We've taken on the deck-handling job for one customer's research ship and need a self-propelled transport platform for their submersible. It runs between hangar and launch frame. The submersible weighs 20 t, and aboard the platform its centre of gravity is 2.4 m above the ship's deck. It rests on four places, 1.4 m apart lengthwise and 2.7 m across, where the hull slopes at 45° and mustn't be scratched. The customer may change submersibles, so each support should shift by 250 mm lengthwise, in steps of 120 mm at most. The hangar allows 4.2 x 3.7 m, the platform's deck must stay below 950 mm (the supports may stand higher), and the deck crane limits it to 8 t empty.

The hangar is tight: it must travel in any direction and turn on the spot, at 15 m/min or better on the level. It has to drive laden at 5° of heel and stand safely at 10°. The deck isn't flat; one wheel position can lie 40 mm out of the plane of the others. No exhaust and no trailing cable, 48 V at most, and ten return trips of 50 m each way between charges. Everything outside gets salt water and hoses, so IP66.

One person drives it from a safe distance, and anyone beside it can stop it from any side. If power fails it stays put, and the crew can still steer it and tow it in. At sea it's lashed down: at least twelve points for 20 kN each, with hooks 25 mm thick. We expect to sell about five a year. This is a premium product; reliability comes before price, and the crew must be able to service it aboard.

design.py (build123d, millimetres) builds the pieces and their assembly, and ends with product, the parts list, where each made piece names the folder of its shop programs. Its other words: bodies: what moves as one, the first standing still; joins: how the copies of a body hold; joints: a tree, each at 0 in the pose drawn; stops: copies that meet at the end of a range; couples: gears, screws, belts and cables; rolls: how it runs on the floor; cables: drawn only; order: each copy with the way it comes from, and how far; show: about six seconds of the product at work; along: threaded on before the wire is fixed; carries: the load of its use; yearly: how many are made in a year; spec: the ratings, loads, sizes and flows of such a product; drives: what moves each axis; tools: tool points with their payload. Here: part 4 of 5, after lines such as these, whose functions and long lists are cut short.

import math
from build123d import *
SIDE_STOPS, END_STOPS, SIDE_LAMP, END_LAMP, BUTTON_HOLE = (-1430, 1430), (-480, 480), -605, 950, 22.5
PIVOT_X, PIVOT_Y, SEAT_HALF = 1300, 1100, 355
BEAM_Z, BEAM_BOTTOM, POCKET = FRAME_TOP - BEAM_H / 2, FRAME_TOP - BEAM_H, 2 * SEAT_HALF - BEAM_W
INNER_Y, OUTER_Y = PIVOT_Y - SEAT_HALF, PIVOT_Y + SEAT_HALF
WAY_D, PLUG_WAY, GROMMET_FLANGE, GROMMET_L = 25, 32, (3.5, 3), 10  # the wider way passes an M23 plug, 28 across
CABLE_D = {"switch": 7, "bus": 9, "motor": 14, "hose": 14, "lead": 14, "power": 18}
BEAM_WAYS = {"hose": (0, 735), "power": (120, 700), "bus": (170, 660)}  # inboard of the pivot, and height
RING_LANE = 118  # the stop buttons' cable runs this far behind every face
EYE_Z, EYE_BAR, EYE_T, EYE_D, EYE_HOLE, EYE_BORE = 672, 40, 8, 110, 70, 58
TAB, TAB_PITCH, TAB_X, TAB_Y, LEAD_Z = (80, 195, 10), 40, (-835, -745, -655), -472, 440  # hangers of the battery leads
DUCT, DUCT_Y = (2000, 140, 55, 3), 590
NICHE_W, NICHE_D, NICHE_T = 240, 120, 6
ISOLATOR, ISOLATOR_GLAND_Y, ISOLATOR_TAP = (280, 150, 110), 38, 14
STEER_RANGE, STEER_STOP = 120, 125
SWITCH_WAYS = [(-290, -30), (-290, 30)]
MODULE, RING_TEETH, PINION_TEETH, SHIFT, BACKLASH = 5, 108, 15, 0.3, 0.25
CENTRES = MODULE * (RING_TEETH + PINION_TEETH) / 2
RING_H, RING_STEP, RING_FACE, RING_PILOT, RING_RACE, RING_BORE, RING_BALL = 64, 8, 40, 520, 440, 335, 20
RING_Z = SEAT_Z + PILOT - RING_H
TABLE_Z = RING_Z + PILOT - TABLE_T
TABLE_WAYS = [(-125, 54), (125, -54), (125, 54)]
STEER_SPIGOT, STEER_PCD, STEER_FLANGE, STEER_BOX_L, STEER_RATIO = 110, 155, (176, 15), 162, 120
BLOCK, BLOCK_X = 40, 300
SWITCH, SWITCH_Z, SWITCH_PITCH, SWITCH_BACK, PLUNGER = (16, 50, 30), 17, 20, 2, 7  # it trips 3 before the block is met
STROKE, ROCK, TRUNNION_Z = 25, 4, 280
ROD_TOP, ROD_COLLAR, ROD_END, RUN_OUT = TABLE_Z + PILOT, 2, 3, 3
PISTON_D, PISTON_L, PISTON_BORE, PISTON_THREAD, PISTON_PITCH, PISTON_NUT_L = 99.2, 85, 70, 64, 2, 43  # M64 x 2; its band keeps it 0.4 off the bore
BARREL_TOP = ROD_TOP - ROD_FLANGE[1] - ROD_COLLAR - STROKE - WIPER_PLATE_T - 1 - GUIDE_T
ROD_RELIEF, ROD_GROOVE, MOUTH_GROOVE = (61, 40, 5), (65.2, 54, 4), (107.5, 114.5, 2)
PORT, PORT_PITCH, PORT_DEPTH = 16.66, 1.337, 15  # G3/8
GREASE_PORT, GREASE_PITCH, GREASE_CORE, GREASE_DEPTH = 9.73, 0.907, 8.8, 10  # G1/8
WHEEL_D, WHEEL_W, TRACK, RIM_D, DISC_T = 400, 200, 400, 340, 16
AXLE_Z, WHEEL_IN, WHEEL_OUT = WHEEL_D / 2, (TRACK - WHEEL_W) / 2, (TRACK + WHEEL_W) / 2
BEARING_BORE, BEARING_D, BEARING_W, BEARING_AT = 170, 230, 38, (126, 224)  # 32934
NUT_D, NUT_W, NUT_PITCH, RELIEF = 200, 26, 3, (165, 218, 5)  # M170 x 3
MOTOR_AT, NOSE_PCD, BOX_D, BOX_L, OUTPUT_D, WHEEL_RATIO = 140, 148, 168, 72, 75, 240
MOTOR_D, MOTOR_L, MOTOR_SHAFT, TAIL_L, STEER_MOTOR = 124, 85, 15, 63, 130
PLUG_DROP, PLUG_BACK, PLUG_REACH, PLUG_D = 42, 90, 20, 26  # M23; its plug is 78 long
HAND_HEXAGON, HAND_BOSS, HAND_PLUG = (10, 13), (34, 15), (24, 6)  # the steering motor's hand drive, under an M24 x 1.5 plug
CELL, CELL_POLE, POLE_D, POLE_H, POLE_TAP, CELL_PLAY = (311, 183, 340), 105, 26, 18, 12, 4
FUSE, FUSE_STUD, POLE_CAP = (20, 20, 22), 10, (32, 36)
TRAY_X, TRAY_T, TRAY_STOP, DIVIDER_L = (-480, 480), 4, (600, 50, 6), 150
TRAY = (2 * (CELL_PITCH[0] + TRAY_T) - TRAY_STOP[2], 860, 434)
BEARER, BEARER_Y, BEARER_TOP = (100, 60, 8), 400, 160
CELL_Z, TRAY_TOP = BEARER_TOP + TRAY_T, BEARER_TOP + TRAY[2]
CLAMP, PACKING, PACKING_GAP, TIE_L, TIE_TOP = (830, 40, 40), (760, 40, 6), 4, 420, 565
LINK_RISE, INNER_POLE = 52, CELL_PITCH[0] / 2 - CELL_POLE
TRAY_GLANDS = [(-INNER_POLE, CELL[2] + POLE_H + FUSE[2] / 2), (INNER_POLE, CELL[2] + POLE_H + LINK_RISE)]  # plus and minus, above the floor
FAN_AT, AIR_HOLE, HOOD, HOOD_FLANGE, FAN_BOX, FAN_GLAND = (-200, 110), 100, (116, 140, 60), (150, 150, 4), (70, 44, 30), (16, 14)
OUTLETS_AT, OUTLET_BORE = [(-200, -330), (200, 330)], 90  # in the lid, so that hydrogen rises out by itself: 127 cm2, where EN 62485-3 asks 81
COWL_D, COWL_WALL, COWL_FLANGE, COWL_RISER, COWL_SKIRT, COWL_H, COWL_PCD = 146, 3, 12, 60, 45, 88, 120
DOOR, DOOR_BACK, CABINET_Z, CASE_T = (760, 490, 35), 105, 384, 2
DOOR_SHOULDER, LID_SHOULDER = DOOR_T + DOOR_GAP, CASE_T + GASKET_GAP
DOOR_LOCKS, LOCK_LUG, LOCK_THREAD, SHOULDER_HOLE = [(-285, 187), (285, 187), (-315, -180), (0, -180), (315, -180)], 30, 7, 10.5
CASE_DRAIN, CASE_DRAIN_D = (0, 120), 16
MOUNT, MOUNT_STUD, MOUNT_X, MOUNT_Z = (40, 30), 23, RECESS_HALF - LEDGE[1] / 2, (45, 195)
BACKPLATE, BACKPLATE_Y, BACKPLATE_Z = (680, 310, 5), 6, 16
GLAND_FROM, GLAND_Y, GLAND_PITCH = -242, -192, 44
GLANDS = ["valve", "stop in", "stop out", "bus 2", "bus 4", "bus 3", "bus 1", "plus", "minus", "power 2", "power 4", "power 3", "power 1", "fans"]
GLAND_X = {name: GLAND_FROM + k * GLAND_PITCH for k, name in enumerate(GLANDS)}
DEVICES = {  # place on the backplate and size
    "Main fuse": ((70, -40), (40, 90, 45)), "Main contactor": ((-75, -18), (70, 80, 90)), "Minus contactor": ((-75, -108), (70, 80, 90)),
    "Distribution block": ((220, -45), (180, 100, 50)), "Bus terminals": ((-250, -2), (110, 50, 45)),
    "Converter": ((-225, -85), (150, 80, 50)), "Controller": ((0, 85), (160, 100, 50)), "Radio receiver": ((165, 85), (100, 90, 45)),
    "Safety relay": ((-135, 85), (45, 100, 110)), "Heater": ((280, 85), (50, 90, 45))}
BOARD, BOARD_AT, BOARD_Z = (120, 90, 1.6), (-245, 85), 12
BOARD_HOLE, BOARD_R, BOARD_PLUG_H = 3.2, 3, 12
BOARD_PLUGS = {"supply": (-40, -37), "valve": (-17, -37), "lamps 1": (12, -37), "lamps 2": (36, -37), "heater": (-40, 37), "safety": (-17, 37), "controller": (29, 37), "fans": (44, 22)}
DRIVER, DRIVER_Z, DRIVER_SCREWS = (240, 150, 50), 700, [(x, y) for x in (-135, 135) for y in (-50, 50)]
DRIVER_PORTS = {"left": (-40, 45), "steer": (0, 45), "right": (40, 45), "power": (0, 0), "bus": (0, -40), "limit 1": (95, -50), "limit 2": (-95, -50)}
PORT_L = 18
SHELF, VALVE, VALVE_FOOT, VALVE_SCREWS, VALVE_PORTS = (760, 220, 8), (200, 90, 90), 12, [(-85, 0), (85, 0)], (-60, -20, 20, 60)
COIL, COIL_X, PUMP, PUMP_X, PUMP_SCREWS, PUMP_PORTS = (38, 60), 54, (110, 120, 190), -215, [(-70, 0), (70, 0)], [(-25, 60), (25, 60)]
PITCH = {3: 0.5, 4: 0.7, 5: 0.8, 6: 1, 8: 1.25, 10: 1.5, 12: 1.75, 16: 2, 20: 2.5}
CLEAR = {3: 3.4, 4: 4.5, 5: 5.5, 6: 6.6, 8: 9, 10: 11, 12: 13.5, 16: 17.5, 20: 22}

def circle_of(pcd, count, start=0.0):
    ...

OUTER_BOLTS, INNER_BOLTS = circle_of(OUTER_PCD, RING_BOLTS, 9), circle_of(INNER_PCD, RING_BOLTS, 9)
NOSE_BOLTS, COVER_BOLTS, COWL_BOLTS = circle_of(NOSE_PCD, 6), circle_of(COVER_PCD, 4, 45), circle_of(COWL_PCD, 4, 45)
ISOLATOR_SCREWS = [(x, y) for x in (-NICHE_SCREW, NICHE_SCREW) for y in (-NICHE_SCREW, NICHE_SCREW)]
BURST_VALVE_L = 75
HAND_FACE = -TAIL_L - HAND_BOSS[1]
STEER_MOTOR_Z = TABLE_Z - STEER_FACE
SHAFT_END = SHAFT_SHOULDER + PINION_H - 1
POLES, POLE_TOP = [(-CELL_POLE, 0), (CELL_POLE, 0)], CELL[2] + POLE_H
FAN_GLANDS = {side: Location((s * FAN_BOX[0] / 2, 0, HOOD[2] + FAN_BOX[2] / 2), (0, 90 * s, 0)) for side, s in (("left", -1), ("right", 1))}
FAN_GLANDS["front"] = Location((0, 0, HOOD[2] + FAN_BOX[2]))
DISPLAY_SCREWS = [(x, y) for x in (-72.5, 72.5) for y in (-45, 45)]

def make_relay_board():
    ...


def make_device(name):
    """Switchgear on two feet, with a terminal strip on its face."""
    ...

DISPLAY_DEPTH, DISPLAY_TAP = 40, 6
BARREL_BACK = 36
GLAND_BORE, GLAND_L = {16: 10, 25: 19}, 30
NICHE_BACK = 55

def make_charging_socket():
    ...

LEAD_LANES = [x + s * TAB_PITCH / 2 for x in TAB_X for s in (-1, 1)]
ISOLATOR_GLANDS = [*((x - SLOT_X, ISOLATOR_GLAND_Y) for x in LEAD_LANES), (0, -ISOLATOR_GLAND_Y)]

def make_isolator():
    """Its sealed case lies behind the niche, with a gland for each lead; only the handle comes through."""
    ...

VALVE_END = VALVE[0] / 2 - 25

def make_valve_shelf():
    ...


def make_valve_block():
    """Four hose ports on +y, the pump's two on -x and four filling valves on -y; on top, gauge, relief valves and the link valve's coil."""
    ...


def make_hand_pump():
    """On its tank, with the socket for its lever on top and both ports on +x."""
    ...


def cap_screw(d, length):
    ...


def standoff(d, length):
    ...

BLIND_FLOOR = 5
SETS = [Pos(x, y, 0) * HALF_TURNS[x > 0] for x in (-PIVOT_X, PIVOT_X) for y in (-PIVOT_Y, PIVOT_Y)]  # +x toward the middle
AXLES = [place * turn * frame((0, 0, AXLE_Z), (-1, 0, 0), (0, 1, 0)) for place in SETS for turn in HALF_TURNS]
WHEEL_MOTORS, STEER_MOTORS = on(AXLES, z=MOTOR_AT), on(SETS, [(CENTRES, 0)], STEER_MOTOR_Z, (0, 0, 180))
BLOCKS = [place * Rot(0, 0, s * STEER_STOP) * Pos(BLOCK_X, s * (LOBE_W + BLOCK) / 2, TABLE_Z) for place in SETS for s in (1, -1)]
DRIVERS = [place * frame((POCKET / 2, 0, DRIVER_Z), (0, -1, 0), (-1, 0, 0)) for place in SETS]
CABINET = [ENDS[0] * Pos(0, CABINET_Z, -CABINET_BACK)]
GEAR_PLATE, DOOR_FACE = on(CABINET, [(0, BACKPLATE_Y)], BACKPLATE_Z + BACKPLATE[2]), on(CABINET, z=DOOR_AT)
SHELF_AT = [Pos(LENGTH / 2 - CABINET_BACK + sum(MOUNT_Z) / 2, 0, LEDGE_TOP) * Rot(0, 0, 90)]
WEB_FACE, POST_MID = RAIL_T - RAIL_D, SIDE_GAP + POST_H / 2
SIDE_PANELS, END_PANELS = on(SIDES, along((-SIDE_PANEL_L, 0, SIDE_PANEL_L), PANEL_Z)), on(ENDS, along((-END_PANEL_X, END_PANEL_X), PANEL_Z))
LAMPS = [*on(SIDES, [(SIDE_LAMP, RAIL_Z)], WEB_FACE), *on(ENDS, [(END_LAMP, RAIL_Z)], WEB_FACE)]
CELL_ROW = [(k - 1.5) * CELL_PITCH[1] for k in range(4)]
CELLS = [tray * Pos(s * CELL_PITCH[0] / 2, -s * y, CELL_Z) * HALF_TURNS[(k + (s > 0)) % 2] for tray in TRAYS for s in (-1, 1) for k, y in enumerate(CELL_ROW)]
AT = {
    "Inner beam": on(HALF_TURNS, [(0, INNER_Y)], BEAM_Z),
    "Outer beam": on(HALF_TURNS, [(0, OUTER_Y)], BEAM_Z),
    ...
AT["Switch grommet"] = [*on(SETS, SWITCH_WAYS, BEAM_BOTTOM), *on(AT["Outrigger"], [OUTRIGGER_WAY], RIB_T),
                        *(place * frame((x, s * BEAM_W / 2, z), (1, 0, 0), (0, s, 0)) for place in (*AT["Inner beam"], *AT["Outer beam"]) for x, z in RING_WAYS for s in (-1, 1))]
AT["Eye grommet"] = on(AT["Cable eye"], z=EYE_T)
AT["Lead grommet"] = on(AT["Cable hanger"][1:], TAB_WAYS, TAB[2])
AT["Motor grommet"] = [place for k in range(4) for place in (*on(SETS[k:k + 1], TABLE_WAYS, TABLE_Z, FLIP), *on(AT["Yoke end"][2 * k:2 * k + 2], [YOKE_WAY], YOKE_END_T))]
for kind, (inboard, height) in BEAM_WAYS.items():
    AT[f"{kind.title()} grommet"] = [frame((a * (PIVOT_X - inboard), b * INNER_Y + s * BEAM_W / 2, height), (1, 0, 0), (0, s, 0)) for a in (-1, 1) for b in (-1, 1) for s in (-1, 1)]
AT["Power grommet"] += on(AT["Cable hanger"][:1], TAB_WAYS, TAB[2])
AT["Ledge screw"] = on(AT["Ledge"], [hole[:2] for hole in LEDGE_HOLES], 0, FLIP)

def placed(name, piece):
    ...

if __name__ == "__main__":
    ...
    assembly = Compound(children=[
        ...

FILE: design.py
        *placed("Converter", make_device("Converter")),  # Converter
        *placed("Controller", make_device("Controller")),  # Controller
        *placed("Radio receiver", make_device("Radio receiver")),  # Radio receiver
        *placed("Safety relay", make_device("Safety relay")),  # Safety relay
        *placed("Heater", make_device("Heater")),  # Heater
        *placed("Device screw", cap_screw(5, 8)),  # Device screw
        *placed("Board standoff", standoff(3, BOARD_Z)),  # Board standoff
        *placed("Relay board", make_relay_board()),  # Relay board
        *placed("Board screw", cap_screw(3, 6)),  # Board screw
        *placed("Isolator", make_isolator()),  # Isolator
        *placed("Charging socket", make_charging_socket()),  # Charging socket
        *placed("Isolator screw", cap_screw(6, 16)),  # Isolator screw
        *placed("Niche screw", cap_screw(6, 12)),  # Niche screw
        *placed("Valve shelf", make_valve_shelf()),  # Valve shelf
        *placed("Valve block", make_valve_block()),  # Valve block
        *placed("Hand pump", make_hand_pump()),  # Hand pump
        *placed("Valve screw", cap_screw(8, 20)),  # Valve screw
        *placed("Ledge screw", cap_screw(8, 20)),  # Ledge screw
    ])


# The product

def copies(name, k=0, of=1):
    """The names of a piece's copies, or of the k-th of so many equal lots of them."""
    count = len(AT[name]) // of
    return [f"{name}-{k * count + i + 1}" for i in range(count)]


def lot(names, k=0, of=1):
    return [copy for name in names for copy in copies(name, k, of)]


def place_of(copy):
    name, _, number = copy.rpartition("-")
    return AT[name][int(number) - 1]


def point(place, *at):
    return [round(v, 2) for v in (place * Pos(*at)).position]


def way(place, *direction):
    return [round(v, 4) + 0.0 for v in (place * Pos(*direction)).position - place.position]


def joined(name, others, how, count=1):
    """Each copy with the nearest copies of the other pieces."""
    near = lambda copy: sorted(lot(others), key=lambda other: (place_of(other).position - place_of(copy).position).length)
    return [[copy, other, how] for copy in (copies(name) if isinstance(name, str) else name) for other in near(copy)[:count]]


def put(names, direction, travel, **words):
    """Steps for copies that each come from a direction of their own frame."""
    steps = {}
    for copy in copies(names) if isinstance(names, str) else names:
        steps.setdefault(tuple(way(place_of(copy), *direction)), []).append(copy)
    return [{"put": some, "from": list(source), "travel": travel, **words} for source, some in steps.items()]


def built(name, steps, source, travel):
    return [{"group": name, "steps": steps}, {"put": ["@" + name], "from": list(source), "travel": travel}]


def tapped(points, d, top, bottom, pitch=None, male=False):
    return [{"male": male, "d": d, "pitch": pitch or PITCH[d], "from": [x, y, top], "to": [x, y, bottom]} for x, y in points]


def made(material, finish, *names):
    return {name: {"folder": name.lower().replace(" ", "_"), "material": material, "finish": finish} for name in names}


def bought(what, finish, grams, material="steel", **words):
    return {"bought": what, "finish": finish, "material": material, "grams": grams, **words}


def standard(what, *names, finish="stainless steel"):
    return {name: {"bought": what, "finish": finish} for name in names}


X, Y, Z, DOWN, MIDDLE = (1, 0, 0), (0, 1, 0), (0, 0, 1), (0, 0, -1), [(0, 0)]
S355, STAINLESS, YELLOW, BLACK, PLATED = "structural steel S355", "stainless steel 316", "#e8b80c paint", "black paint", "zinc steel"
WELDED_FRAME = ["Inner beam", "Outer beam", "Cross beam", "Seat beam", "Driver beam", "Seat plate", "Gear guard", "Stop block", "Inner backing", "Outer backing", "Hatch bar", "Outrigger", "Side rail", "End rail", "Corner post A", "Corner post B",
                "Lug pad", "Side post", "End post", "Ledge hanger", "Ledge", "Side sill", "End sill", "Panel lug", "Lashing rib", "Lashing bar", "Guard rib", "Charging niche", "Cable eye", "Cable hanger", "Cable duct", "Bearer hanger", "Bearer"]
SLEWING_RING = "sealed four-point slewing ring 550 x 335 x 64, 108 teeth module 5"
WHEEL_DRIVE = "brushless servo motor 48 V 1.25 kW 3000 rpm, 4000 at most, with planetary gearbox 240:1, splined shaft, 6 N m spring brake and encoder, IP67"
STEER_DRIVE = "brushless servo motor 48 V 1 kW 3000 rpm with planetary gearbox 120:1, splined shaft, 5 N m spring brake, multi-turn encoder and hand drive, IP67"
WHEEL, TAPER, HMI = "polyurethane wheel 400 x 200, 93 Shore A, 7500 kg", "taper roller bearing 32934, 170 x 230 x 38", "touch display 5.7 inch 24 V 5 W IP66"
O_RINGS = {"Cup": "225x3", "Cover": "119x3", "Gearbox": "125x3", "Inner": "160x2.5", "Outer": "227x2.5", "Rod": "65x3", "Mouth": "108x2.5"}
M22 = tapped(MIDDLE, 22, 0, -BARREL_BACK, 1, True)


def motor_pieces(kind, unit):
    return {f"{kind} motor case": bought(unit, BLACK, 1300, "aluminium"), f"{kind} stator": bought(unit, "copper", 2400), f"{kind} rotor": bought(unit, "steel", 1250), f"{kind} brake": bought(unit, PLATED, 1400),
            f"{kind} brake disc": bought(unit, "dark grey paint", 120), f"{kind} encoder": bought(unit, "blue plastic", 90, "aluminium"), f"{kind} motor cap": bought(unit, BLACK, 400, "aluminium")}


DECK_PLATES = ["Near deck plate", "Far deck plate", "Middle deck plate", "Corner deck plate A", "Corner deck plate B", "Battery hatch"]
TRAY_WELDMENT = ["Battery tray", "Tray front", "Tray back", "Tray rim", "Tray stop", "Tray divider"]
PIECES = {
    **made(S355, YELLOW, *WELDED_FRAME),
    **made(S355, "#26292e paint", *DECK_PLATES),
    **made("mild steel S235", YELLOW, "Charging panel", "Middle panel", "Side panel", "End panel", "Service panel", "Valve shelf"),
    **made("mild steel S235", BLACK, "Inset plate", *TRAY_WELDMENT, "Battery lid"),
    **made(S355, BLACK, "Bracket foot", "Bracket web", "Bracket back", "Bracket face", "Bracket cap", "Turning plate", "Barrel", "Yoke end", "Yoke cheek", "Hub", "Drive cup", "Hub cover"),
    **made(S355, "blackened steel", "Piston"),
    **made("TPU", "black plastic", "Bracket pad"),  # 95 Shore A, which grips a wet hull
    **made("phenolic laminate", "brown plastic", "Clamp bar"),
    **made("rubber NBR", "black rubber", "Wiper"),
    **made("case-hardening steel 16MnCr5", "blackened steel", "Pinion"),
    **made("alloy steel 42CrMo4", "chrome", "Rod", "Trunnion pin"),
    **made("alloy steel 42CrMo4", BLACK, "Spindle"),
    **made("alloy steel 42CrMo4", "blackened steel", "Drive dog"),
    **made("phosphor bronze", "bronze", "Rod guide", "Trunnion bush"),
    **made(STAINLESS, "stainless steel", "Pinion retainer", "Wiper plate", "Lanyard eye", "Side rating plate", "End rating plate", "Cabinet case", "Cabinet rim", "Cabinet door", "Backplate", "Seal sleeve"),
    **made("foam", "black rubber", "Door gasket", "Lid gasket", "Tray packing"),
    **made("FR4", "green plastic", "Relay board"),
    "Ring gear": bought(SLEWING_RING, "steel", 26000, threads=tapped(OUTER_BOLTS, 16, RING_H - RING_STEP, 0)),
    "Inner ring": bought(SLEWING_RING, "steel", 26500, threads=tapped(INNER_BOLTS, 16, 0, RING_H - RING_STEP)),
    **motor_pieces("Steering", STEER_DRIVE), **motor_pieces("Wheel", WHEEL_DRIVE),
    "Hand drive plug": bought(STEER_DRIVE, "stainless steel", 55, "stainless steel 316", threads=tapped(MIDDLE, HAND_PLUG[0], 0, HAND_PLUG[1], 1.5, True)),
    "Steering gearbox": bought(STEER_DRIVE, "#c8301e paint", 8500),
    "Steering carrier": bought(STEER_DRIVE, "steel", 5500, threads=tapped(MIDDLE, 10, SHAFT_END, SHAFT_END - 22)),
    "Wheel gearbox": bought(WHEEL_DRIVE, "#c8301e paint", 8000),
    "Wheel carrier": bought(WHEEL_DRIVE, "steel", 7000),
    "Wheel centre": bought(WHEEL, BLACK, 34500), "Tyre": bought(WHEEL, "#b5623a plastic", 8400, "polyurethane"),
    "Bearing cone": bought(TAPER, "steel", 3100), "Bearing cup": bought(TAPER, "steel", 1300),
    "Hub seal": bought("shaft seal 250 x 280 x 15 NBR, rubber covered, with a stainless spring", "black rubber", 260, "rubber NBR"),
    "Lock nut": bought("self-locking bearing nut M170 x 3", "steel", 1700, threads=tapped(MIDDLE, BEARING_BORE, 0, NUT_W, NUT_PITCH)),
    **{f"{name} O-ring": {"bought": f"ORING {size}", "material": "rubber NBR"} for name, size in O_RINGS.items()},
    "Circlip": bought("circlip DIN 471 65 x 2.5", "blackened steel", 18, "spring steel", flexible=True),
    "Breather": bought("membrane breather G1/8 IP68", "stainless steel", 12, "stainless steel 316", threads=tapped(MIDDLE, GREASE_PORT, 0, -7, GREASE_PITCH, True)),
    "Guide dowel": bought("hardened dowel pin ISO 8734 20 x 40", "stainless steel", 97, "stainless steel 420"),
    "Shear pin": bought("hardened dowel pin ISO 8734 20 x 50", "stainless steel", 121, "stainless steel 420"),
    "Blanking plug": bought(f"flush blanking plug for a {CLEAR[20]} hole", "black rubber", 4, "rubber EPDM"),
    "Hull eye": bought("swivel lifting eye M20 x 35, 2 t in any direction", PLATED, 850, threads=tapped(MIDDLE, 20, 0, -35, male=True)),
    "Piston seal": bought("piston seal 100 x 84.5 x 6.3 NBR, 400 bar", "black rubber", 20, "rubber NBR"),
    "Guide band": bought("slit piston guide band 100 x 97 x 40", "brown plastic", 24, "phenolic laminate", flexible=True),
    "Burst valve": bought("hose-burst valve G3/8 with face seal and swivel, 350 bar", "stainless steel", 220, "stainless steel 316", threads=tapped(MIDDLE, PORT, 0, 3 - PORT_DEPTH, PORT_PITCH, True)),
    "Valve block": bought("hydraulic valve block G3/8, 350 bar, with solenoid seat valve 24 V 15 W, four 160 bar relief valves, four filling valves, pressure switches and gauge, IP67", "stainless steel", 10500, "stainless steel 316"),
    "Hand pump": bought("hydraulic hand pump 250 bar with 2 l tank and lowering valve", "stainless steel", 6000, "stainless steel 316"),
    "Limit switch": bought("plunger limit switch 24 V IP67", "red plastic", 90, "zinc"),
    "Driver": bought("three-axis servo driver 48 V, 3 x 30 A, 60 A peak, brake outputs with 24 V release inputs, CANopen, safe torque off, IP67", "aluminium", 3200, "aluminium"),
    "Battery": bought("gel battery block 6 V 240 Ah", "#3f8f4a plastic", 47000, "lead", threads=tapped(POLES, 8, POLE_TOP, POLE_TOP - POLE_TAP)),
    "String fuse": bought("terminal fuse 58 V 200 A M8, with cap, IP66", "red plastic", 45, "PA6", threads=tapped(MIDDLE, 8, 0, -FUSE_STUD, male=True)),
    "Pocket tape": bought("self-adhesive closed-cell foam tape 25 x 3", "black rubber", 10, "foam"),
    "Pole cap": bought("insulating cap for a 26 mm pole", "black rubber", 10, "rubber EPDM"),
    "Battery fan": bought("brushless filter fan 24 V 3 W, 20 m3/h, with running contact, terminal box and hose-proof hood, IP66", "grey plastic", 680, "PA6"),
    "Air outlet": bought(f"hose-proof roof vent with a bore of {OUTLET_BORE}, IP66", "grey plastic", 320, "PA6", threads=tapped(COWL_BOLTS, 5, 0, COWL_FLANGE - 2)),
    "Isolator": bought("enclosed two-pole isolator 48 V 500 A, 1000 A for 10 s, with bus bars, a protected 100 A branch and seven glands, IP67", "red plastic", 4200, "PA6", threads=tapped(ISOLATOR_SCREWS, 6, 0, -ISOLATOR_TAP)),
    "Charging socket": bought("charging socket 48 V 80 A with pilot contact, charger enable pins and cap, IP67", "dark grey plastic", 600, "PA6"),
    "Main fuse": bought("slow fuse 80 V 355 A in its holder", "white plastic", 350, "PA6"),
    "Main contactor": bought("contactor 48 V 500 A, 1000 A for 10 s, with precharge, mirror contact and suppressed coil 24 V 12 W", "black plastic", 1200, "PA6"),
    "Minus contactor": bought("contactor 48 V 500 A, 1000 A for 10 s, with mirror contact and suppressed coil 24 V 12 W", "black plastic", 1100, "PA6"),
    "Bus terminals": bought("terminal block 24 V for four bus cables, with parted ways for two torque-off channels and eight fused brake release ways", "grey plastic", 200, "PA6"),
    "Distribution block": bought("two-pole distribution block 48 V 500 A, 1000 A for 10 s, with four slow 100 A fuses", "grey plastic", 900, "PA6"),
    "Converter": bought("DC converter 48 V to 24 V 150 W, fused", "aluminium", 800, "aluminium"),
    "Controller": bought("vehicle controller 24 V 8 W with CANopen, tilt sensor and insulation monitor", "dark grey plastic", 700, "aluminium"),
    "Radio receiver": bought("radio remote receiver 24 V 3 W with two-channel stop output", "orange plastic", 450, "PA6"),
    "Safety relay": bought("two-channel safety relay 24 V 2 W with force-guided contacts, delayed outputs and feedback loop", "yellow plastic", 300, "PA6"),
    "Heater": bought("self-limiting PTC cabinet heater 24 V 30 W with thermostat and thermal fuse", "aluminium", 250, "aluminium"),
    "Display": bought(HMI, "light grey plastic", 500, "PC", threads=tapped(DISPLAY_SCREWS, 3, 0, DISPLAY_TAP)), "Screen": bought(HMI, "#9fb07a plastic", 40, "glass"),
    "White lamp": bought("pilot lamp 22 mm 24 V 0.5 W white IP67", "white plastic", 30, "PC", threads=M22),
    "Amber lamp": bought("pilot lamp 22 mm 24 V 0.5 W amber IP67", "orange plastic", 30, "PC", threads=M22),
    "Red lamp": bought("pilot lamp 22 mm 24 V 0.5 W red IP67", "red plastic", 30, "PC", threads=M22),
    "Green lamp": bought("LED signal lamp 50 mm 24 V 1 W green, for panels to 10 mm, IP67", "#35e04a plastic", 70, "PC", threads=M22),
    "Horn": bought("piezo panel sounder 22 mm 24 V 0.5 W, 100 dB(A) at 1 m, IP67", "black plastic", 40, "PA6", threads=M22),
    "Door button": bought("push button 22 mm 24 V IP67", "black plastic", 30, "PA6", threads=M22),
    "Mode selector": bought("two-position key switch 22 mm with three positively driven contacts, 24 V IP67", "black plastic", 60, "PA6", threads=M22),
    "Stop button": bought("emergency stop button 22 mm, two break contacts, for panels to 10 mm, 24 V IP67", "red plastic", 70, "PA6", threads=M22),
    "Aerial": bought("stub aerial 433 MHz on a spring foot, IP67", "dark grey plastic", 110, "PA6", threads=M22),
    "Pendant socket": bought("angled pendant socket 24 V, 19 pins, with cap, IP67", "blue plastic", 150, "PA6", threads=M22),
    "Case drain": bought(f"breather drain M{CASE_DRAIN_D} x 1.5, IP66", "stainless steel", 40, "stainless steel 316", threads=tapped(MIDDLE, CASE_DRAIN_D, 0, -10, 1.5, True)),
    "Drain nut": bought(f"castellated lock nut M{CASE_DRAIN_D} x 1.5", "stainless steel", 8, "stainless steel 316", threads=tapped(MIDDLE, CASE_DRAIN_D, 0, 7, 1.5)),
    "Panel nut": bought("panel nut M22 x 1", "stainless steel", 10, "stainless steel 316", threads=tapped(MIDDLE, 22, 0, 5, 1)),
    **{f"{size} gland": bought(f"cable gland M{d} x 1.5 IP68", "grey plastic", d, "PA6", threads=tapped(MIDDLE, d, 0, -10, 1.5, True)) for size, d in (("Small", 16), ("Large", 25), ("Lead", 25))},
    **{f"{size} gland nut": bought(f"gland lock nut M{d} x 1.5", "grey plastic", 3, "PA6", threads=tapped(MIDDLE, d, 0, 5, 1.5)) for size, d in (("Small", 16), ("Large", 25), ("Lead", 25))},
    **{f"{kind.title()} grommet": bought(f"slit grommet for a {PLUG_WAY if kind == 'motor' else WAY_D} hole and a {d} cable", "black rubber", 6, "rubber EPDM") for kind, d in CABLE_D.items()},
    "Eye grommet": bought(f"slit edge grommet for a {EYE_HOLE} hole", "black rubber", 20, "rubber EPDM"),
    **{f"{name} washer": bought("bonded sealing washer M8", "stainless steel", 1, "stainless steel 316") for name in ("Mount", "Tray")},
    "Plate standoff": bought(f"blind self-clinching standoff M6 x {BACKPLATE_Z}", "stainless steel", 5, "stainless steel 420", threads=tapped(MIDDLE, 6, BACKPLATE_Z, BLIND_FLOOR)),
    **{f"{name} nipple": bought("grease nipple DIN 71412 G1/8", "stainless steel", 8, "stainless steel 316", threads=tapped(MIDDLE, GREASE_PORT, 0, -6, GREASE_PITCH, True)) for name in ("Grease", "Guide", "Hub")},
    **{name: bought(f"captive screw M6 with a sealing head of {head}", "stainless steel", grams, "stainless steel 316", threads=tapped(MIDDLE, 6, -shoulder, -shoulder - LOCK_THREAD, male=True))
       for name, head, shoulder, grams in (("Door lock", 30, DOOR_SHOULDER, 42), ("Lid screw", 18, LID_SHOULDER, 16))},
    "Pad sleeve": bought("spacer sleeve 16 x 10.5 x 15", "stainless steel", 14, "stainless steel 316"),
    "Cabinet mount": bought("anti-vibration mount 40 x 30 M8", "black rubber", 80, threads=[*tapped(MIDDLE, 8, 0, 12), *tapped(MIDDLE, 8, MOUNT[1], MOUNT[1] + MOUNT_STUD, male=True)]),
    **standard("ISO10642 M8x20", "Deck screw"), **standard("ISO10642 M10x25", "Pinion screw"), **standard("ISO10642 M5x12", "Wiper screw"), **standard("ISO7380 M8x12", "Panel screw"), **standard("ISO7380 M8x16", "Cover screw"),
    **standard("ISO4017 M20x30", "Lug bolt"), **standard("ISO4017 M20x35", "Spare bolt"), **standard("ISO4017 M20x55", "Bracket bolt"), **standard("ISO7089 M20", "Bracket washer"),
    **standard("ISO4762 M16x55", "Seat screw", "Ring screw", "Wheel screw", finish=PLATED), **standard("ISO4762 M16x50", "Rod screw", finish=PLATED),  # the running gear's screws are class 10.9 in zinc flake
    **standard("ISO4762 M12x130", "Guide screw", finish=PLATED), **standard("ISO4762 M12x30", "Spindle screw", finish=PLATED),
    **standard("ISO4762 M10x35", "Steering drive screw", finish=PLATED), **standard("ISO4762 M10x30", "Pin screw", finish=PLATED), **standard("ISO4762 M10x90", "Gearbox screw", finish=PLATED), **standard("ISO4762 M10x30", "Pad screw"),
    **standard("ISO4762 M8x20", "Valve screw", "Ledge screw"), **standard("ISO4762 M8x16", "Driver screw", "Tray screw"), **standard("ISO4762 M6x16", "Isolator screw"), **standard("ISO4762 M5x10", "Hood screw", "Outlet screw"),
    **standard("ISO4762 M6x12", "Backplate screw", "Niche screw"), **standard("ISO4762 M5x8", "Device screw"), **standard("ISO4762 M4x25", "Switch screw"), **standard("ISO4762 M3x8", "Display screw"), **standard("ISO4762 M3x6", "Board screw"),
    **standard("ISO4032 M8", "Clamp nut"), **standard("ISO7040 M8", "Mount nut"), **standard("ISO7089 M10", "Pad washer"), **standard(f"ROD M8x{TIE_L}", "Tie rod"),
    **standard("ISO2338 10x45", "Rod dowel"), **standard(f"STANDOFF M3x{BOARD_Z}", "Board standoff"),
}
PIECES["Steering motor cap"]["threads"] = tapped(MIDDLE, HAND_PLUG[0], HAND_FACE, -TAIL_L, 1.5)
PIECES["Rod"]["threads"] = tapped(MIDDLE, PISTON_THREAD, ROD_END, ROD_RELIEF[1], PISTON_PITCH, True)
PIECES["Piston"]["threads"] = tapped(MIDDLE, PISTON_THREAD, 0, PISTON_NUT_L, PISTON_PITCH)

MOTOR_FIXED, MOTOR_TURNING = ("gearbox", "motor case", "stator", "brake", "encoder", "motor cap"), ("rotor", "brake disc")
STEER_FIXED, WHEEL_FIXED = ([f"{kind} {part}" for part in MOTOR_FIXED] for kind in ("Steering", "Wheel"))
STEER_FIXED.append("Hand drive plug")
STEER_TURNING, WHEEL_TURNING = ([f"{kind} {part}" for part in MOTOR_TURNING] for kind in ("Steering", "Wheel"))
SPINDLE_PARTS = ["Spindle", "Seal sleeve", "Inner O-ring", "Outer O-ring", "Spindle screw"]
BODIES, JOINTS, COUPLES, DRIVES, END_STOPS_MET = {"frame": ["Inner beam-1"]}, [], [], [], []
for k, place in enumerate(SETS):
    n = k + 1
    BODIES[f"steering link {n}"] = lot(["Turning plate", "Inner ring", "Ring screw", "Steering drive screw", "Rod", "Rod screw", "Rod dowel", "Rod O-ring", "Piston", "Piston seal", "Guide band", "Burst valve", *STEER_FIXED], k, 4) + copies("Motor grommet", k, 4)[:3]
    BODIES[f"pinion {n}"] = lot(["Pinion", "Steering carrier", "Pinion retainer", "Pinion screw"], k, 4)
    BODIES[f"steering rotor {n}"] = lot(STEER_TURNING, k, 4)
    BODIES[f"barrel {n}"] = lot(["Barrel", "Mouth O-ring", "Rod guide", "Wiper", "Wiper plate", "Wiper screw", "Breather", "Guide nipple", "Guide dowel", "Guide screw", "Trunnion bush"], k, 4)
    BODIES[f"yoke {n}"] = lot(["Yoke cheek", "Yoke end", "Trunnion pin", "Pin screw", "Grease nipple", *SPINDLE_PARTS, "Bearing cone", "Lock nut", "Gearbox O-ring", "Gearbox screw", *WHEEL_FIXED], k, 4) + copies("Motor grommet", k, 4)[3:]
    JOINTS += [
        {"name": f"steer {n}", "type": "hinge", "on": "frame", "moves": f"steering link {n}", "at": point(place, 0, 0, RING_Z + RING_H / 2), "axis": Z, "range": [-STEER_RANGE, STEER_RANGE]},
        {"name": f"pinion {n}", "type": "hinge", "on": f"steering link {n}", "moves": f"pinion {n}", "at": point(place, CENTRES, 0, TABLE_Z), "axis": Z},
        {"name": f"steering rotor {n}", "type": "hinge", "on": f"steering link {n}", "moves": f"steering rotor {n}", "at": point(STEER_MOTORS[k], 0, 0, MOTOR_L / 2), "axis": Z},
        {"name": f"level {n}", "type": "slide", "on": f"steering link {n}", "moves": f"barrel {n}", "at": point(place, 0, 0, BARREL_TOP), "axis": Z, "range": [-STROKE, STROKE], "holds_by": "load"},  # its trapped oil holds it
        {"name": f"rock {n}", "type": "hinge", "on": f"barrel {n}", "moves": f"yoke {n}", "at": point(place, 0, 0, TRUNNION_Z), "axis": X, "range": [-ROCK, ROCK], "holds_by": "load"}]  # the ground under both tyres holds it
    COUPLES += [
        {"follows": f"pinion {n}", "drive": f"steer {n}", "ratio": RING_TEETH / PINION_TEETH, "between": [f"Pinion-{n}", f"Ring gear-{n}"]},
        {"follows": f"steering rotor {n}", "drive": f"pinion {n}", "ratio": STEER_RATIO, "between": [f"Steering rotor-{n}", f"Steering carrier-{n}"], "unit": True}]
    DRIVES.append({"joint": f"steer {n}", "by": [f"Steering stator-{n}", f"Steering rotor-{n}"], "rated": 2200, "peak": 4400, "speed": 20.8, "brake": True})
    END_STOPS_MET += [{"joint": f"level {n}", "at": at, "between": [f"{stop}-{n}", f"Piston-{n}"]} for at, stop in ((-STROKE, "Rod guide"), (STROKE, "Barrel"))]
    for w in (2 * k, 2 * k + 1):
        m = w + 1
        BODIES[f"wheel {m}"] = lot(["Hub", "Bearing cup", "Hub seal", "Wheel centre", "Tyre", "Drive cup", "Cup O-ring", "Wheel screw", "Drive dog", "Circlip", "Hub cover", "Cover O-ring", "Cover screw", "Hub nipple", "Wheel carrier"], w, 8)
        BODIES[f"wheel rotor {m}"] = lot(WHEEL_TURNING, w, 8)
        JOINTS += [
            {"name": f"wheel {m}", "type": "hinge", "on": f"yoke {n}", "moves": f"wheel {m}", "at": point(AXLES[w], 0, 0, TRACK / 2), "axis": Y},
            {"name": f"wheel rotor {m}", "type": "hinge", "on": f"yoke {n}", "moves": f"wheel rotor {m}", "at": point(WHEEL_MOTORS[w], 0, 0, MOTOR_L / 2), "axis": Y}]
        COUPLES.append({"follows": f"wheel rotor {m}", "drive": f"wheel {m}", "ratio": WHEEL_RATIO, "between": [f"Wheel rotor-{m}", f"Wheel carrier-{m}"], "unit": True})
        DRIVES.append({"joint": f"wheel {m}", "by": [f"Wheel stator-{m}", f"Wheel rotor-{m}"], "rated": 810, "peak": 1600, "speed": 95, "brake": True})  # 4 N m x 240 x 0.85; the brake slips at 1440

RAILS, CORNERS = ["Side rail", "End rail"], ["Corner post A", "Corner post B"]
GROMMET_SEATS = [  # the frame's grommets, and what each sits in
    (copies("Switch grommet")[:8], ["Seat plate"]), (copies("Switch grommet")[8:20], ["Outrigger"]), (copies("Switch grommet")[20:], ["Inner beam", "Outer beam"]), (copies("Eye grommet"), ["Cable eye"]),
    ([*lot(["Hose grommet", "Bus grommet"]), *copies("Power grommet")[:8]], ["Inner beam"]), ([*copies("Lead grommet"), *copies("Power grommet")[8:]], ["Cable hanger"])]
MIG_WELDS = [
    ("Cross beam", ["Inner beam"], 2), ("Seat beam", ["Inner beam"], 1), ("Seat beam", ["Outer beam"], 1), ("Driver beam", ["Inner beam"], 1), ("Driver beam", ["Outer beam"], 1),
    ("Inner backing", ["Inner beam"], 1), ("Inner backing", ["Outer beam"], 1), ("Outer backing", ["Outer beam"], 1), ("Outer backing", ["Side rail"], 1), ("Outrigger", ["Outer beam"], 1), ("Outrigger", ["Side rail"], 1),
    ("Seat plate", ["Inner beam"], 1), ("Seat plate", ["Outer beam"], 1), ("Seat plate", ["Seat beam", "Driver beam"], 2), ("Gear guard", ["Seat plate"], 1), ("Stop block", ["Seat plate"], 1),
    ("End rail", ["Inner beam"], 2), *((corner, [other], 1) for corner in CORNERS for other in ("Outer beam", *RAILS)),
    ("Side post", ["Side rail"], 1), ("End post", ["End rail"], 1), ("Ledge hanger", ["Cross beam"], 1), ("Ledge", ["End post", "Ledge hanger"], 2),
    ("Side sill", ["Side post", *CORNERS], 2), ("End sill", ["End post"], 1), ("End sill", CORNERS, 1), ("Guard rib", ["End rail"], 1), ("Lashing bar", ["Lashing rib"], 2),
    (copies("Lashing rib", 0, 2), ["Side rail"], 1), (copies("Lashing rib", 1, 2), ["End rail"], 1), (copies("Panel lug")[:6], ["Side rail"], 1), (copies("Panel lug")[6:10], ["End rail"], 1), (copies("Panel lug")[10:], ["End post"], 1),
    ("Charging niche", ["Side rail"], 1), ("Charging niche", ["Side sill"], 1), ("Cable duct", ["Cross beam"], 3), ("Bearer hanger", ["Cross beam"], 1), ("Bearer hanger", ["Bearer"], 1),
    ("Bracket back", ["Bracket foot"], 1), *(("Bracket web", [other], 1) for other in ("Bracket foot", "Bracket back", "Bracket face")), ("Bracket cap", ["Bracket face"], 1), ("Bracket cap", ["Bracket web"], 1),
    ("Yoke end", ["Yoke cheek"], 2), *((name, ["Battery tray"], 1) for name in TRAY_WELDMENT[1:]), ("Tray front", ["Tray rim"], 1), ("Tray back", ["Tray rim"], 1),
    ("Hatch bar", ["Cross beam"], 2), ("Cable eye", ["Inner beam"], 1), ("Cable eye", ["Outer beam"], 1),
    ("Lug pad", CORNERS, 1), (copies("Cable hanger")[:3], ["Inner beam"], 1), (copies("Cable hanger")[3:], ["Cross beam"], 1)]

JOINS = [
    *(join for name, others, count in MIG_WELDS for join in joined(name, others, "weld", count)),
    ["Cabinet rim-1", "Cabinet case-1", "weld"], *joined("Lanyard eye", ["Cabinet case", "Cabinet door"], "weld"),  # TIG, with the corners
    *joined("Trunnion bush", ["Barrel"], "press"), *joined("Guide dowel", ["Barrel"], "press"), *joined("Rod dowel", ["Rod"], "press"), *joined("Shear pin", ["Bracket foot"], "press"),
    *(join for k, deck in enumerate(DECK_PLATES[:2]) for join in joined(copies("Blanking plug", k, 2), [deck], "press")),
    *([cup, f"Hub-{k // 2 + 1}", "press"] for k, cup in enumerate(copies("Bearing cup"))), *([f"Hub seal-{m}", f"Hub-{m}", "press"] for m in range(1, 9)),
    *([f"Seal sleeve-{m}", f"Spindle-{m}", "press"] for m in range(1, 9)), *joined("Pole cap", ["Battery"], "press"),
    *(join for grommets, seats in GROMMET_SEATS for join in joined(grommets, seats, "press")),
    *(join for k in range(4) for join in (*joined(copies("Motor grommet", k, 4)[:3], ["Turning plate"], "press"), *joined(copies("Motor grommet", k, 4)[3:], ["Yoke end"], "press"))),
    *joined("Plate standoff", ["Cabinet case"], "press"), *joined("Board standoff", ["Backplate"], "press"),  # they clinch themselves into the sheet
    *joined("Inset plate", ["End panel"], "glue"), *joined("Side rating plate", ["Side rail"], "glue"), *joined("End rating plate", ["End rail"], "glue"), ["Door gasket-1", "Cabinet rim-1", "glue"],
    *joined("Pocket tape", ["Battery tray"], "glue"), *joined("Tray packing", ["Clamp bar"], "glue"), *joined("Lid gasket", ["Tray rim"], "glue")]


def frame_steps():
    return [
        {"put": ["Inner beam-1"]}, *put("Cross beam", Z, 220), *put(["Inner beam-2"], Y, 50), *put("Seat beam", Z, 220), *put("Driver beam", Z, 220), *put("Inner backing", Z, 60), *put("Outer beam", Y, 50),
        *put("Seat plate", DOWN, 50), *put("Stop block", DOWN, 50), *put("Gear guard", DOWN, 100), *put("Outer backing", Z, 60), *put("Hatch bar", DOWN, 70), *put("Outrigger", Y, 160), *put("Side rail", Z, 80), *put("End rail", Z, 80),
        *put("Corner post A", Z, 720), *put("Corner post B", Z, 720), *put("Lug pad", DOWN, 30), *put("Lashing rib", X, 70), *put("Guard rib", X, 70),
        *(step for k, bar in enumerate(copies("Lashing bar")) for step in put([bar], DOWN if k % 4 in (0, 2) else Z, 150)),
        *put("Side post", DOWN, 70), *put("End post", DOWN, 70), *put("Ledge hanger", Z, 30), *put("Ledge", DOWN, 40), *put("Charging niche", (0, -1, 0), 600), *put("Side sill", (0, -1, 0), 60), *put("End sill", DOWN, 60), *put("Panel lug", Z, 30),
        *put("Cable eye", Z, 130), *put("Cable hanger", (0, -1, 0), 50), *put("Cable duct", DOWN, 50), *put("Bearer hanger", X, 50), *put("Bearer", DOWN, 50)]


def wheel_steps(w):
    of = lambda *names: lot(names, w, 8)
    out, (cone, front_cone), (cup, front_cup) = way(AXLES[w], *Z), of("Bearing cone"), of("Bearing cup")
    step = lambda some, travel: {"put": some, "from": out, "travel": travel}
    spindle = [{"put": of("Spindle")}, *put(of("Seal sleeve"), Z, 160)]
    gearmotor = [{"put": of(*WHEEL_FIXED, *WHEEL_TURNING, "Wheel carrier")}, {"put": of("Gearbox O-ring"), "in_place": "opened"}]
    return [
        step(of("Inner O-ring", "Outer O-ring"), 20), *built(f"spindle {w + 1}", spindle, out, 30), step(of("Spindle screw"), 170), step([cone, cup], 140),
        *built(f"hub {w + 1}", [{"put": of("Hub")}, *put(of("Hub seal"), DOWN, 30)], out, 170), step([front_cone, front_cup], 80), step(of("Lock nut"), 40),
        *built(f"gearmotor {w + 1}", gearmotor, out, 230), step(of("Gearbox screw"), 110), step(of("Wheel centre", "Tyre"), 280),
        *built(f"drive cup {w + 1}", [{"put": of("Drive cup")}, {"put": of("Cup O-ring"), "in_place": "opened"}], out, 150), step(of("Wheel screw"), 170),
        step(of("Drive dog"), 40), {"put": of("Circlip"), "in_place": "opened"}, *built(f"hub cover {w + 1}", [{"put": of("Hub cover")}, {"put": of("Cover O-ring"), "in_place": "opened"}], out, 20), step(of("Cover screw", "Hub nipple"), 30)]


def set_steps(k):
    of = lambda *names: lot(names, k, 4)
    yoke = [{"put": of("Yoke cheek")[:1]}, *put(of("Yoke end"), Z, 40), *put(of("Yoke cheek")[1:], Z, 40)]
    gland = [{"put": of("Rod guide")}, *put(of("Wiper"), Z, 10), *put(of("Wiper plate"), Z, 10), *put(of("Wiper screw"), Z, 20), *put(of("Breather", "Guide nipple"), Z, 20)]
    piston = [{"put": of("Piston")}, {"put": of("Piston seal", "Guide band"), "in_place": "opened"}]
    rod = [{"put": of("Rod")}, *put(of("Rod dowel"), Z, 30), *built(f"gland {k + 1}", gland, DOWN, 200), {"put": of("Rod O-ring"), "in_place": "opened"}, *built(f"piston {k + 1}", piston, DOWN, 130)]
    table = [{"put": of("Turning plate")}, *put(of("Motor grommet")[:3], Z, 20), *put(of("Ring gear", "Inner ring"), Z, 30), *put(of("Ring screw"), Z, 70), *put(of(*STEER_FIXED, *STEER_TURNING, "Steering carrier"), DOWN, 110),
             *put(of("Steering drive screw"), Z, 50), *put(of("Pinion"), Z, 70), *put(of("Pinion retainer"), Z, 30), *put(of("Pinion screw"), Z, 40)]
    return [
        {"put": of("Barrel")}, *put(of("Trunnion bush"), Z, 40), *put(of("Guide dowel"), Z, 30), *put(of("Mouth O-ring"), Z, 10), *built(f"rod {k + 1}", rod, Z, 180), *put(of("Guide screw"), Z, 150),
        *built(f"yoke weldment {k + 1}", yoke, DOWN, 170), *put(of("Trunnion pin"), Z, 70), *put(of("Pin screw"), Z, 40), *put(of("Grease nipple"), Z, 20), *put(of("Motor grommet")[3:], Z, 20),
        *wheel_steps(2 * k), *wheel_steps(2 * k + 1),
        *built(f"turning head {k + 1}", table, Z, 360), *put(of("Rod screw"), Z, 120), *put(of("Burst valve"), Z, 110)]


def cabinet_steps():
    nuts = copies("Panel nut")
    gear = [{"put": ["Backplate-1"]}, *put("Board standoff", DOWN, 20), *put(lot(DEVICES), Z, 20), *put("Device screw", Z, 130), *put("Relay board", Z, 20), *put("Board screw", Z, 20)]
    door = [{"put": ["Cabinet door-1"]}, *put(copies("Lanyard eye", 1, 2), Y, 30), *put(lot(["Display", "Screen"]), Z, 60), *put("Display screw", Z, 50), *put(lot(["White lamp", "Amber lamp", "Red lamp", "Door button", "Mode selector"]), Z, 50), *put(nuts[12:20], Z, 50)]
    front = way(CABINET[0], *Z)
    return [
        {"put": ["Cabinet case-1"]}, *put(copies("Lanyard eye", 0, 2), Y, 250), *put("Cabinet rim", Z, 20), *put("Plate standoff", DOWN, 30), *put("Cabinet mount", DOWN, 30),
        *({"put": copies(name, k, 2), "path": [[0, 0, 200], way(CABINET[0], x, 0, 0), way(CABINET[0], 0, 0, 250)]} for name in ("Mount washer", "Mount nut") for k, x in enumerate((100, -100))),
        *put(lot(["Small gland", "Large gland"]), Z, 30), *put("Horn", Z, 50), {"put": [*lot(["Small gland nut", "Large gland nut"]), *nuts[22:]], "path": [way(CABINET[0], 0, 0, 100), [0, 0, 150], way(CABINET[0], 0, 0, 170)]},
        *put(lot(["Aerial", "Pendant socket", "Case drain"]), Z, 50), {"put": [*nuts[20:22], "Drain nut-1"], "path": [[0, 0, 100], way(CABINET[0], 0, 0, 160)]},
        *built("gear plate", gear, front, 250), *put("Backplate screw", Z, 30), *put("Door gasket", Z, 20), *built("door", door, front, 60), *put("Door lock", Z, 30)]


def bracket_steps(k):
    of = lambda name: copies(name, k, 4)
    return [{"put": of("Bracket foot")}, *put(of("Bracket web"), Y, 30), *put(of("Bracket back"), Z, 30), *put(of("Bracket face"), Z, 30), *put(of("Bracket cap"), Z, 30), *put(of("Shear pin"), DOWN, 30),
            *put(of("Bracket pad"), Z, 30), *put(of("Pad sleeve"), Z, 40), *put(of("Pad washer"), Z, 30), *put(of("Pad screw"), Z, 60)]


def tray_steps(k):
    of = lambda *names: lot(names, k, 2)
    return [{"put": of("Battery tray")}, *put(of("Tray stop"), Y, 450), *put(of("Tray divider"), Y, 450), *put(of("Tray front", "Tray back"), Z, 20), *put(of("Tray rim"), Z, 20),
            *put(of("Lead gland"), Z, 20), *put(of("Lead gland nut"), Z, 20), *put(of("Pocket tape"), Z, 450), *put(of("Lid gasket"), Z, 20)]


def clamp_steps(k):
    return [{"put": [f"Clamp bar-{k + 1}"]}, *put([f"Tray packing-{k + 1}"], DOWN, 20)]


def lid_steps(k):
    return [{"put": [f"Battery lid-{k + 1}"]}, *put(copies("Air outlet", k, 2), Z, 20), *put(copies("Outlet screw", k, 2), Z, 30)]


ORDER = [  # the frame stands on trestles; cables and hoses are laid, and the cylinders filled, before the deck goes on
    *frame_steps(), *put([grommet for grommets, _ in GROMMET_SEATS for grommet in grommets], Z, 20),
    *(step for k in range(4) for step in built(f"wheel set {k + 1}", set_steps(k), DOWN, 600)), *put("Seat screw", Z, 260),
    *put("Limit switch", X, 20), *put("Switch screw", Z, 40), *put("Driver", Z, 40), *put("Driver screw", Z, 80),
    *put("Valve shelf", Z, 20), *put(lot(["Valve block", "Hand pump"]), Z, 20), *put("Valve screw", Z, 260), *built("cabinet", cabinet_steps(), way(CABINET[0], *Z), 420), *put("Ledge screw", Z, 40),
    *(step for k in range(2) for step in built(f"tray {k + 1}", tray_steps(k), Z, 660)),
    {"put": copies("Battery fan"), "path": [[0, -40, 0], [0, 0, -400]]}, *put("Hood screw", Z, 70),
    *put("Tray washer", Z, 450), *put("Tray screw", Z, 450), *put("Tie rod", Z, 40), *put(copies("Clamp nut", 0, 3), Z, 450), *put("Battery", Z, 660), *put(lot(["String fuse", "Pole cap"]), Z, 30),
    *put(copies("Clamp nut", 1, 3), Z, 110), *(step for k in range(2) for step in built(f"clamp {k + 1}", clamp_steps(k), Z, 110)), *put(copies("Clamp nut", 2, 3), Z, 60),
    *(step for k in range(2) for step in built(f"lid {k + 1}", lid_steps(k), Z, 250)), *put("Lid screw", Z, 30),
    *put("Isolator", DOWN, 80), *put("Charging socket", Z, 190), *put(lot(["Isolator screw", "Niche screw"]), Z, 130), *put(lot(["Stop button", "Green lamp"]), Z, 100), *put(copies("Panel nut")[:12], Z, 35),
    *put(lot(DECK_PLATES), Z, 50), *put(lot(["Deck screw", "Spare bolt", "Hull eye", "Blanking plug"]), Z, 40),
    *(step for k in range(4) for step in built(f"bracket {k + 1}", bracket_steps(k), Z, 60)), *put("Bracket washer", Z, 20), *put("Bracket bolt", Z, 70),
    *(step for k, panel_at in enumerate(END_PANELS) for step in built(f"end cover {k + 1}", [{"put": [f"End panel-{k + 1}"]}, *put([f"Inset plate-{k + 1}"], DOWN, 20)], way(panel_at, *Z), 30)),
    *put(lot(["Charging panel", "Middle panel", "Side panel", "Service panel"]), Z, 30), *put("Panel screw", Z, 30), *put("Lug bolt", Z, 40), *put(lot(["Side rating plate", "End rating plate"]), Z, 70)]

# Electrics
# 48 V, 336 A with all twelve motors at their rating, 672 A at their peak, for 10 s: two strings of eight blocks (50 mm2, a 200 A fuse on each plus pole) -
#   isolator - 95 mm2 - fuse 355 A - a contactor in each pole - distribution block. The switchgear bears 500 A, and 1000 A for 10 s. Both poles float.
#   The charging socket (2 x 16 mm2, 80 A) lies on the isolator's battery side, behind a 100 A fuse in its case.
#   Nothing else is joined to a string, and no thin wire lies in a battery box.
# 48 V, 84 A rated, 168 A peak to each driver: slow 100 A fuse, 2 x 16 mm2. A bus cable brings CANopen, 24 V, both torque-off channels and two release cores.
# Each wheel motor (30 A, 60 A peak) and steering motor (24 A, 48 A peak): one channel of its set's driver; a hybrid cable of 3 x 4 mm2 with M23 plugs,
#   the brake pair (24 V, 1 A, made in the driver) and the encoder pairs. Each limit switch: an input of that driver.
# 24 V, 5 A: converter - relay board, which fuses it for controller, safety relay, heater and fans, and switches lamps and link valve for the controller.
#   Radio, pendant keys and display hang on the controller, and the door's lamps and buttons on the display; the door's two plugged leads let it out by 600.
#   The controller drives only while a travel key is held. The horn hangs on an output of the controller by two cores. It sounds for 2 s before a start, in pulses while wheels or steering move, and on the horn key.
# Fans, 24 V, 0.25 A together: a 1 A fuse on the board, 0.75 mm2. They run as long as the isolator is on, after the charge too: 20 m3/h thin 24 l/h of
#   hydrogen to 0.12 %. Their running contacts lie in series and feed the controller's alarm and the charging socket's enable pins: no air, no charge.
# Stop circuit: a six-core ring behind the top rail chains eight stop buttons and the charging socket's pilot contact; they, the pendant's stop and the radio's
#   stop open both channels of the safety relay. The pendant's stop has its own cable from the socket, whose cap bridges it while no pendant is plugged in.
#   The key selector's RADIO leaves the radio's stop in the chain; PENDANT bridges it in both channels, and the controller then obeys only the pendant.
#   The relay's first contact has the controller ramp down; 0.5 s later its own outputs open both torque-off channels at the bus terminals and drop each
#   contactor, by a cable of its own, and the spring brakes close. It resets only through both contactors' mirror contacts.
#   Two cores of the ring feed the green lamps, from the board by way of spare terminals at the safety relay.
# Dead, it stays braked. A hold-to-release handset with its own 24 V, 10 A, plugs into the pendant socket in place of the cap, so the stop circuit stays open:
#   socket - fused ways at the bus terminals - each bus cable's release cores - the driver's release inputs. Let go, every brake closes: 58 kN.
#   To steer, it lifts one set's three brakes while the others hold 43 kN, with chocks, and a wrench turns that set's hand drive; to tow, it lifts the eight
#   wheel brakes and opens the link valve: socket - a core of the pendant keys' cable - spare terminals at the controller - a diode on the relay board - valve.
# Oil: one hose from each rod to the valve block, where each has a relief valve and is filled by the hand pump. Cylinders 1 and 2 are shut off. The solenoid
#   valve links 3 and 4 only while the wheels turn at under 7 degrees of heel, or in tow; otherwise it is shut, and the frame stands on four points.
# Cable lugs, plugs and ties aren't drawn
POWER, MOTOR, SIGNAL, PLUS, BEND = "black rubber", "orange plastic", "grey plastic", "red plastic", 3.6
LOOP_Z, DUCT_Z, DUCT_END, FAN_X, BUNDLE_R = 550, BEAM_BOTTOM - DUCT[2] + DUCT[3], DUCT[0] / 2 + 60, -1400, 18
FAN_Z = dict(zip([GLANDS[0], *GLANDS[3:]], (300, 440, 480, 465, 410, 350, 325, 385, 520, 540, 370)))  # the height at which each cable arrives behind the cabinet


def route(d, corners, body="frame"):
    """Points and directions along straight runs between corners, with an arc at each corner."""
    corners = [Vector(*corner) for corner in corners]
    runs = [(b - a).normalized() for a, b in zip(corners, corners[1:])]
    marks = [(corners[0], runs[0])]
    for corner, before, after in zip(corners[1:], runs, runs[1:]):
        half = math.radians(before.get_angle(after)) / 2
        back, crown = BEND * d * math.tan(half), corner + (after - before).normalized() * BEND * d * (1 / math.cos(half) - 1)
        marks += [(corner - before * back, before), *[(crown, (before + after).normalized())] * (half > 0.4), (corner + after * back, after)]
    marks.append((corners[-1], runs[-1]))
    marks = [mark for mark, last in zip(marks, [None, *marks]) if not last or (mark[0] - last[0]).length > 0.5]
    return [[body, [round(v, 2) for v in at], [round(v, 4) + 0.0 for v in heading]] for at, heading in marks]


def cable(d, finish, *corners):
    return {"d": d, "finish": finish, "through": route(d, corners)}


def within(place, *corners):
    return [point(place, *corner) for corner in corners]


def terminal(device, x, y, lane):
    """From a terminal on a device's face straight out to a wiring lane, in front of the backplate."""
    (u, v), size = DEVICES[device]
    return within(GEAR_PLATE[0], (u + x, v + y, size[2]), (u + x, v + y, lane))


def board_plug(name, lane):
    x, y = BOARD_PLUGS[name]
    return within(GEAR_PLATE[0], *((BOARD_AT[0] + x, BOARD_AT[1] + y, z) for z in (BOARD_Z - BACKPLATE[2] + BOARD[2] + BOARD_PLUG_H, lane)))


def gland(name, lane):
    """From behind the cabinet in through a gland, to a wiring lane."""
    down = [(FAN_X, -GLAND_X[name], z) for z in (FAN_Z[name], CABINET_Z + GLAND_Y)] if name in FAN_Z else [(FAN_X + 50, -GLAND_X[name], CABINET_Z + GLAND_Y)]
    return [*down, point(GEAR_PLATE[0], GLAND_X[name], GLAND_Y - BACKPLATE_Y, lane)]


def tail(place, x, y=0):
    """From the back of a button or lamp in the top rail to the ring's lane."""
    return within(place, (x, y, -BARREL_BACK), (x, y, -WEB_FACE - RING_LANE))


def set_cables(k):
    place, n, side = SETS[k], k + 1, math.copysign(1, SETS[k].position.Y)
    link, far, plug_z, plug_y = f"steering link {n}", k > 1, AXLE_Z - PLUG_DROP, MOTOR_AT - PLUG_BACK
    motor, hose = CABLE_D["motor"], CABLE_D["hose"]
    port = lambda name: point(DRIVERS[k], *DRIVER_PORTS[name], DRIVER[2] + PORT_L)

    def to_driver(name, hole, below):
        """Up through the turning plate, round in a loop that is the steering's slack, and through the eye."""
        radius, (y, z) = math.hypot(*hole), DRIVER_PORTS[name]
        polar = lambda r, turn, height: (*circle_of(2 * r, 1, math.degrees(math.atan2(hole[1], hole[0])) + turn)[0], height)
        loop = within(place, *below, (*hole, 555), polar(radius, 55, 565), polar(radius - 70, 60, 590))
        up = within(place, polar(BUNDLE_R, 0, EYE_Z), polar(BUNDLE_R, 0, DRIVER_Z + z + 20), (150, -y, DRIVER_Z + z))
        return [*route(motor, loop, link), *route(motor, [*up, port(name)])]

    def through_beam(name, lane):
        inboard, z = BEAM_WAYS[name]
        x = point(place, inboard, 0, 0)[0]
        return [(x, side * PIVOT_Y, z), (x, side * lane, z)]

    def to_cabinet(name, lane, lift):
        run, y, z = through_beam(name, lane), side * lane, DUCT_Z + CABLE_D[name] / 2 + 1
        out = [(-DUCT_END, y, z)] if name == "power" else [(35 - DUCT_END, y, z), (-DUCT_END - 20, y, z - 60)]
        run += [(run[0][0], y, z), *out] if far else [(run[0][0], y, 400)]
        return [port(name), *run, *gland(f"{name} {n}", lift)]

    for name, s, hole in (("left", -1, TABLE_WAYS[0]), ("right", 1, TABLE_WAYS[1])):  # the bow beside the yoke is the slack for levelling and rocking
        out = within(place, (s * PLUG_REACH, -s * plug_y, plug_z), (s * 130, -s * plug_y, plug_z))
        yield {"d": motor, "finish": MOTOR, "through": [*route(motor, out, f"yoke {n}"), *to_driver(name, hole, [(hole[0] + s * 26, hole[1], TABLE_Z - 55), (*hole, TABLE_Z - 40)])]}
    plug, hole = (CENTRES - PLUG_REACH, PLUG_DROP, STEER_MOTOR_Z - PLUG_BACK), TABLE_WAYS[2]
    yield {"d": motor, "finish": MOTOR, "through": to_driver("steer", hole, [plug, (160, *plug[1:]), (160, PLUG_DROP, 340), (*hole, 420)])}
    for block, s, name in zip(BLOCKS[2 * k:], (1, -1), ("limit 2", "limit 1")):
        x, y, z = SWITCH_WAYS[s > 0][0], SWITCH_WAYS[s > 0][1], DRIVER_Z + DRIVER_PORTS[name][1]
        start = within(block, *((BLOCK / 2 + SWITCH[0] / 2, s * (SWITCH[1] - BLOCK / 2 + SWITCH_BACK + out), SWITCH_Z) for out in (0, 25)))
        yield cable(CABLE_D["switch"], SIGNAL, *start, *within(place, (x, y, TABLE_Z + SWITCH_Z), (x, y, z), (-150, -DRIVER_PORTS[name][0], z)), port(name))
    yield cable(CABLE_D["power"], POWER, *to_cabinet("power", 615, 125), *terminal("Distribution block", (70, -35, 35, 0)[k], -15, 125)[::-1])
    yield cable(CABLE_D["bus"], SIGNAL, *to_cabinet("bus", 580, 210), *terminal("Bus terminals", (40, -20, 20, 0)[k], -8, 210)[::-1])
    run, x = through_beam("hose", 640), VALVE_PORTS[(1, 2, 0, 3)[k]]
    run += [(*run[1][:2], 400)] if far else [(*run[1][:2], DUCT_Z + 8), (DUCT_END, side * 640, DUCT_Z + 8)]
    ends = within(SHELF_AT[0], *((x, VALVE[1] / 2 + out, SHELF[2] + VALVE[2] / 2) for out in (200, PORT_L)))
    yield {"d": hose, "finish": POWER, "through": [[link, point(place, 0, 0, ROD_TOP + BURST_VALVE_L), Z], *route(hose, [point(place, 0, 0, EYE_Z), *run, *ends])]}


def oil_lines():
    for y, z in PUMP_PORTS:
        yield cable(10, POWER, *within(SHELF_AT[0], (PUMP_X + PUMP[0] / 2 + PORT_L, y, SHELF[2] + z), (-VALVE_END - PORT_L, y, SHELF[2] + z)))
    d, lane, coil = CABLE_D["switch"], 550, within(AT["Valve block"][0], *((COIL_X, 0, VALVE[2] + COIL[1] + up) for up in (0, 70)))
    duct = [(DUCT_END + 10, lane, coil[1][2]), (DUCT_END + 10, lane, DUCT_Z + d), (-DUCT_END, lane, DUCT_Z + d), (-DUCT_END - 40, lane, FAN_Z["valve"])]
    yield cable(d, SIGNAL, *coil, *duct, *gland("valve", 105), *board_plug("valve", 105)[::-1])


def supply_cables():
    lead, heavy, lanes, outside = CABLE_D["lead"], CABLE_D["power"], LEAD_LANES, -TRAY[1] / 2 - GLAND_L - 51
    isolator = lambda k, far: within(AT["Isolator"][0], *((*ISOLATOR_GLANDS[k], -ISOLATOR[2] - GLAND_L - out) for out in (0, far)))
    hung = lambda k: [*isolator(k, 40), (lanes[k], -INNER_Y - 80, LEAD_Z)]
    pole = lambda cell, s: within(cell, *((s * CELL_POLE, 0, POLE_TOP + up) for up in (0, LINK_RISE)))
    for k, tray_x in enumerate(TRAY_X):
        string = CELLS[8 * k:8 * k + 8]
        for a, b in zip(string, string[1:]):
            yield cable(lead, POWER, *pole(a, -1), *pole(b, 1)[::-1])
        (plus_x, plus_z), (minus_x, minus_z) = ((tray_x + x, CELL_Z + z) for x, z in TRAY_GLANDS)
        plus = [(plus_x, CELL_ROW[0] - FUSE[1] / 2, plus_z), (plus_x, outside, plus_z)]
        minus = [*pole(string[-1], -1), (minus_x, outside, minus_z), (minus_x, outside, LEAD_Z if k else LEAD_Z + 28)]
        for j, (finish, start) in enumerate(((PLUS, plus), (POWER, minus))):
            lane, turn = lanes[2 + 2 * k + j], TAB_Y + (1 - 2 * j) * TAB_PITCH / 2
            across = [*[(300, outside, 470)] * (1 - j), (130, turn, LEAD_Z), (lane, turn, LEAD_Z)] if k else [(lane, -560 - 35 * j, 490), (lane, -665, LEAD_Z)]
            yield cable(lead, finish, *start, *across, *hung(2 + 2 * k + j)[::-1])
    for k, (finish, name, y, lane, device) in enumerate(((POWER, "minus", -560, 158, ("Minus contactor", 15, -22)), (PLUS, "plus", -510, 125, ("Main fuse", 0, -25)))):
        yield cable(heavy, finish, *hung(k), (lanes[k], y, LEAD_Z), (-1050, y, 340), *gland(name, lane), *terminal(*device, lane)[::-1])
    socket_back = lambda x, out: point(AT["Charging socket"][0], x, 0, -NICHE_BACK - out)
    yield cable(16, POWER, socket_back(0, 0), socket_back(0, ISOLATOR[2] + GLAND_L + NICHE_T - NICHE_BACK + 70), *isolator(6, 70)[::-1])
    back, corner = tail(LAMPS[0], 0, -7)
    yield cable(5, SIGNAL, socket_back(22, 0), socket_back(22, 40), (SIDE_LAMP, *socket_back(0, 40)[1:]), (*corner[:2], 400), corner, back)


def fan_cables():
    """From the relay board's fuse to the first fan, on along the bearer to the second, and under the battery leads to the charging socket's enable pins."""
    d, lane = CABLE_D["switch"], 50
    fan = lambda k, side, far: within(FANS[k] * FAN_GLANDS[side], *((0, 0, FAN_GLAND[1] + out) for out in (0, far)))
    behind, inside = (FAN_X - 20, -GLAND_X["fans"], CABINET_Z + GLAND_Y), gland("fans", lane)[-1]
    round_gear = within(GEAR_PLATE[0], (318, 165, lane), (BOARD_AT[0] + BOARD_PLUGS["fans"][0], 165, lane))
    yield cable(d, SIGNAL, *fan(0, "left", 250), behind, inside, *round_gear, *board_plug("fans", lane)[::-1])
    on_bearer = [(x, -TRAY[1] / 2 - d, BEARER_TOP + d / 2 + 0.5) for x in (-500, 100)]
    yield cable(d, SIGNAL, *fan(0, "right", 40), *on_bearer, *fan(1, "left", 40)[::-1])
    enable = within(AT["Charging socket"][0], *((-22, 0, -NICHE_BACK - out) for out in (50, 0)))
    under_leads = [(enable[0][0], y, BEAM_BOTTOM - TAB[1] - d) for y in (-700, -1250)]
    yield cable(d, SIGNAL, *fan(0, "front", 40), *under_leads, *enable)
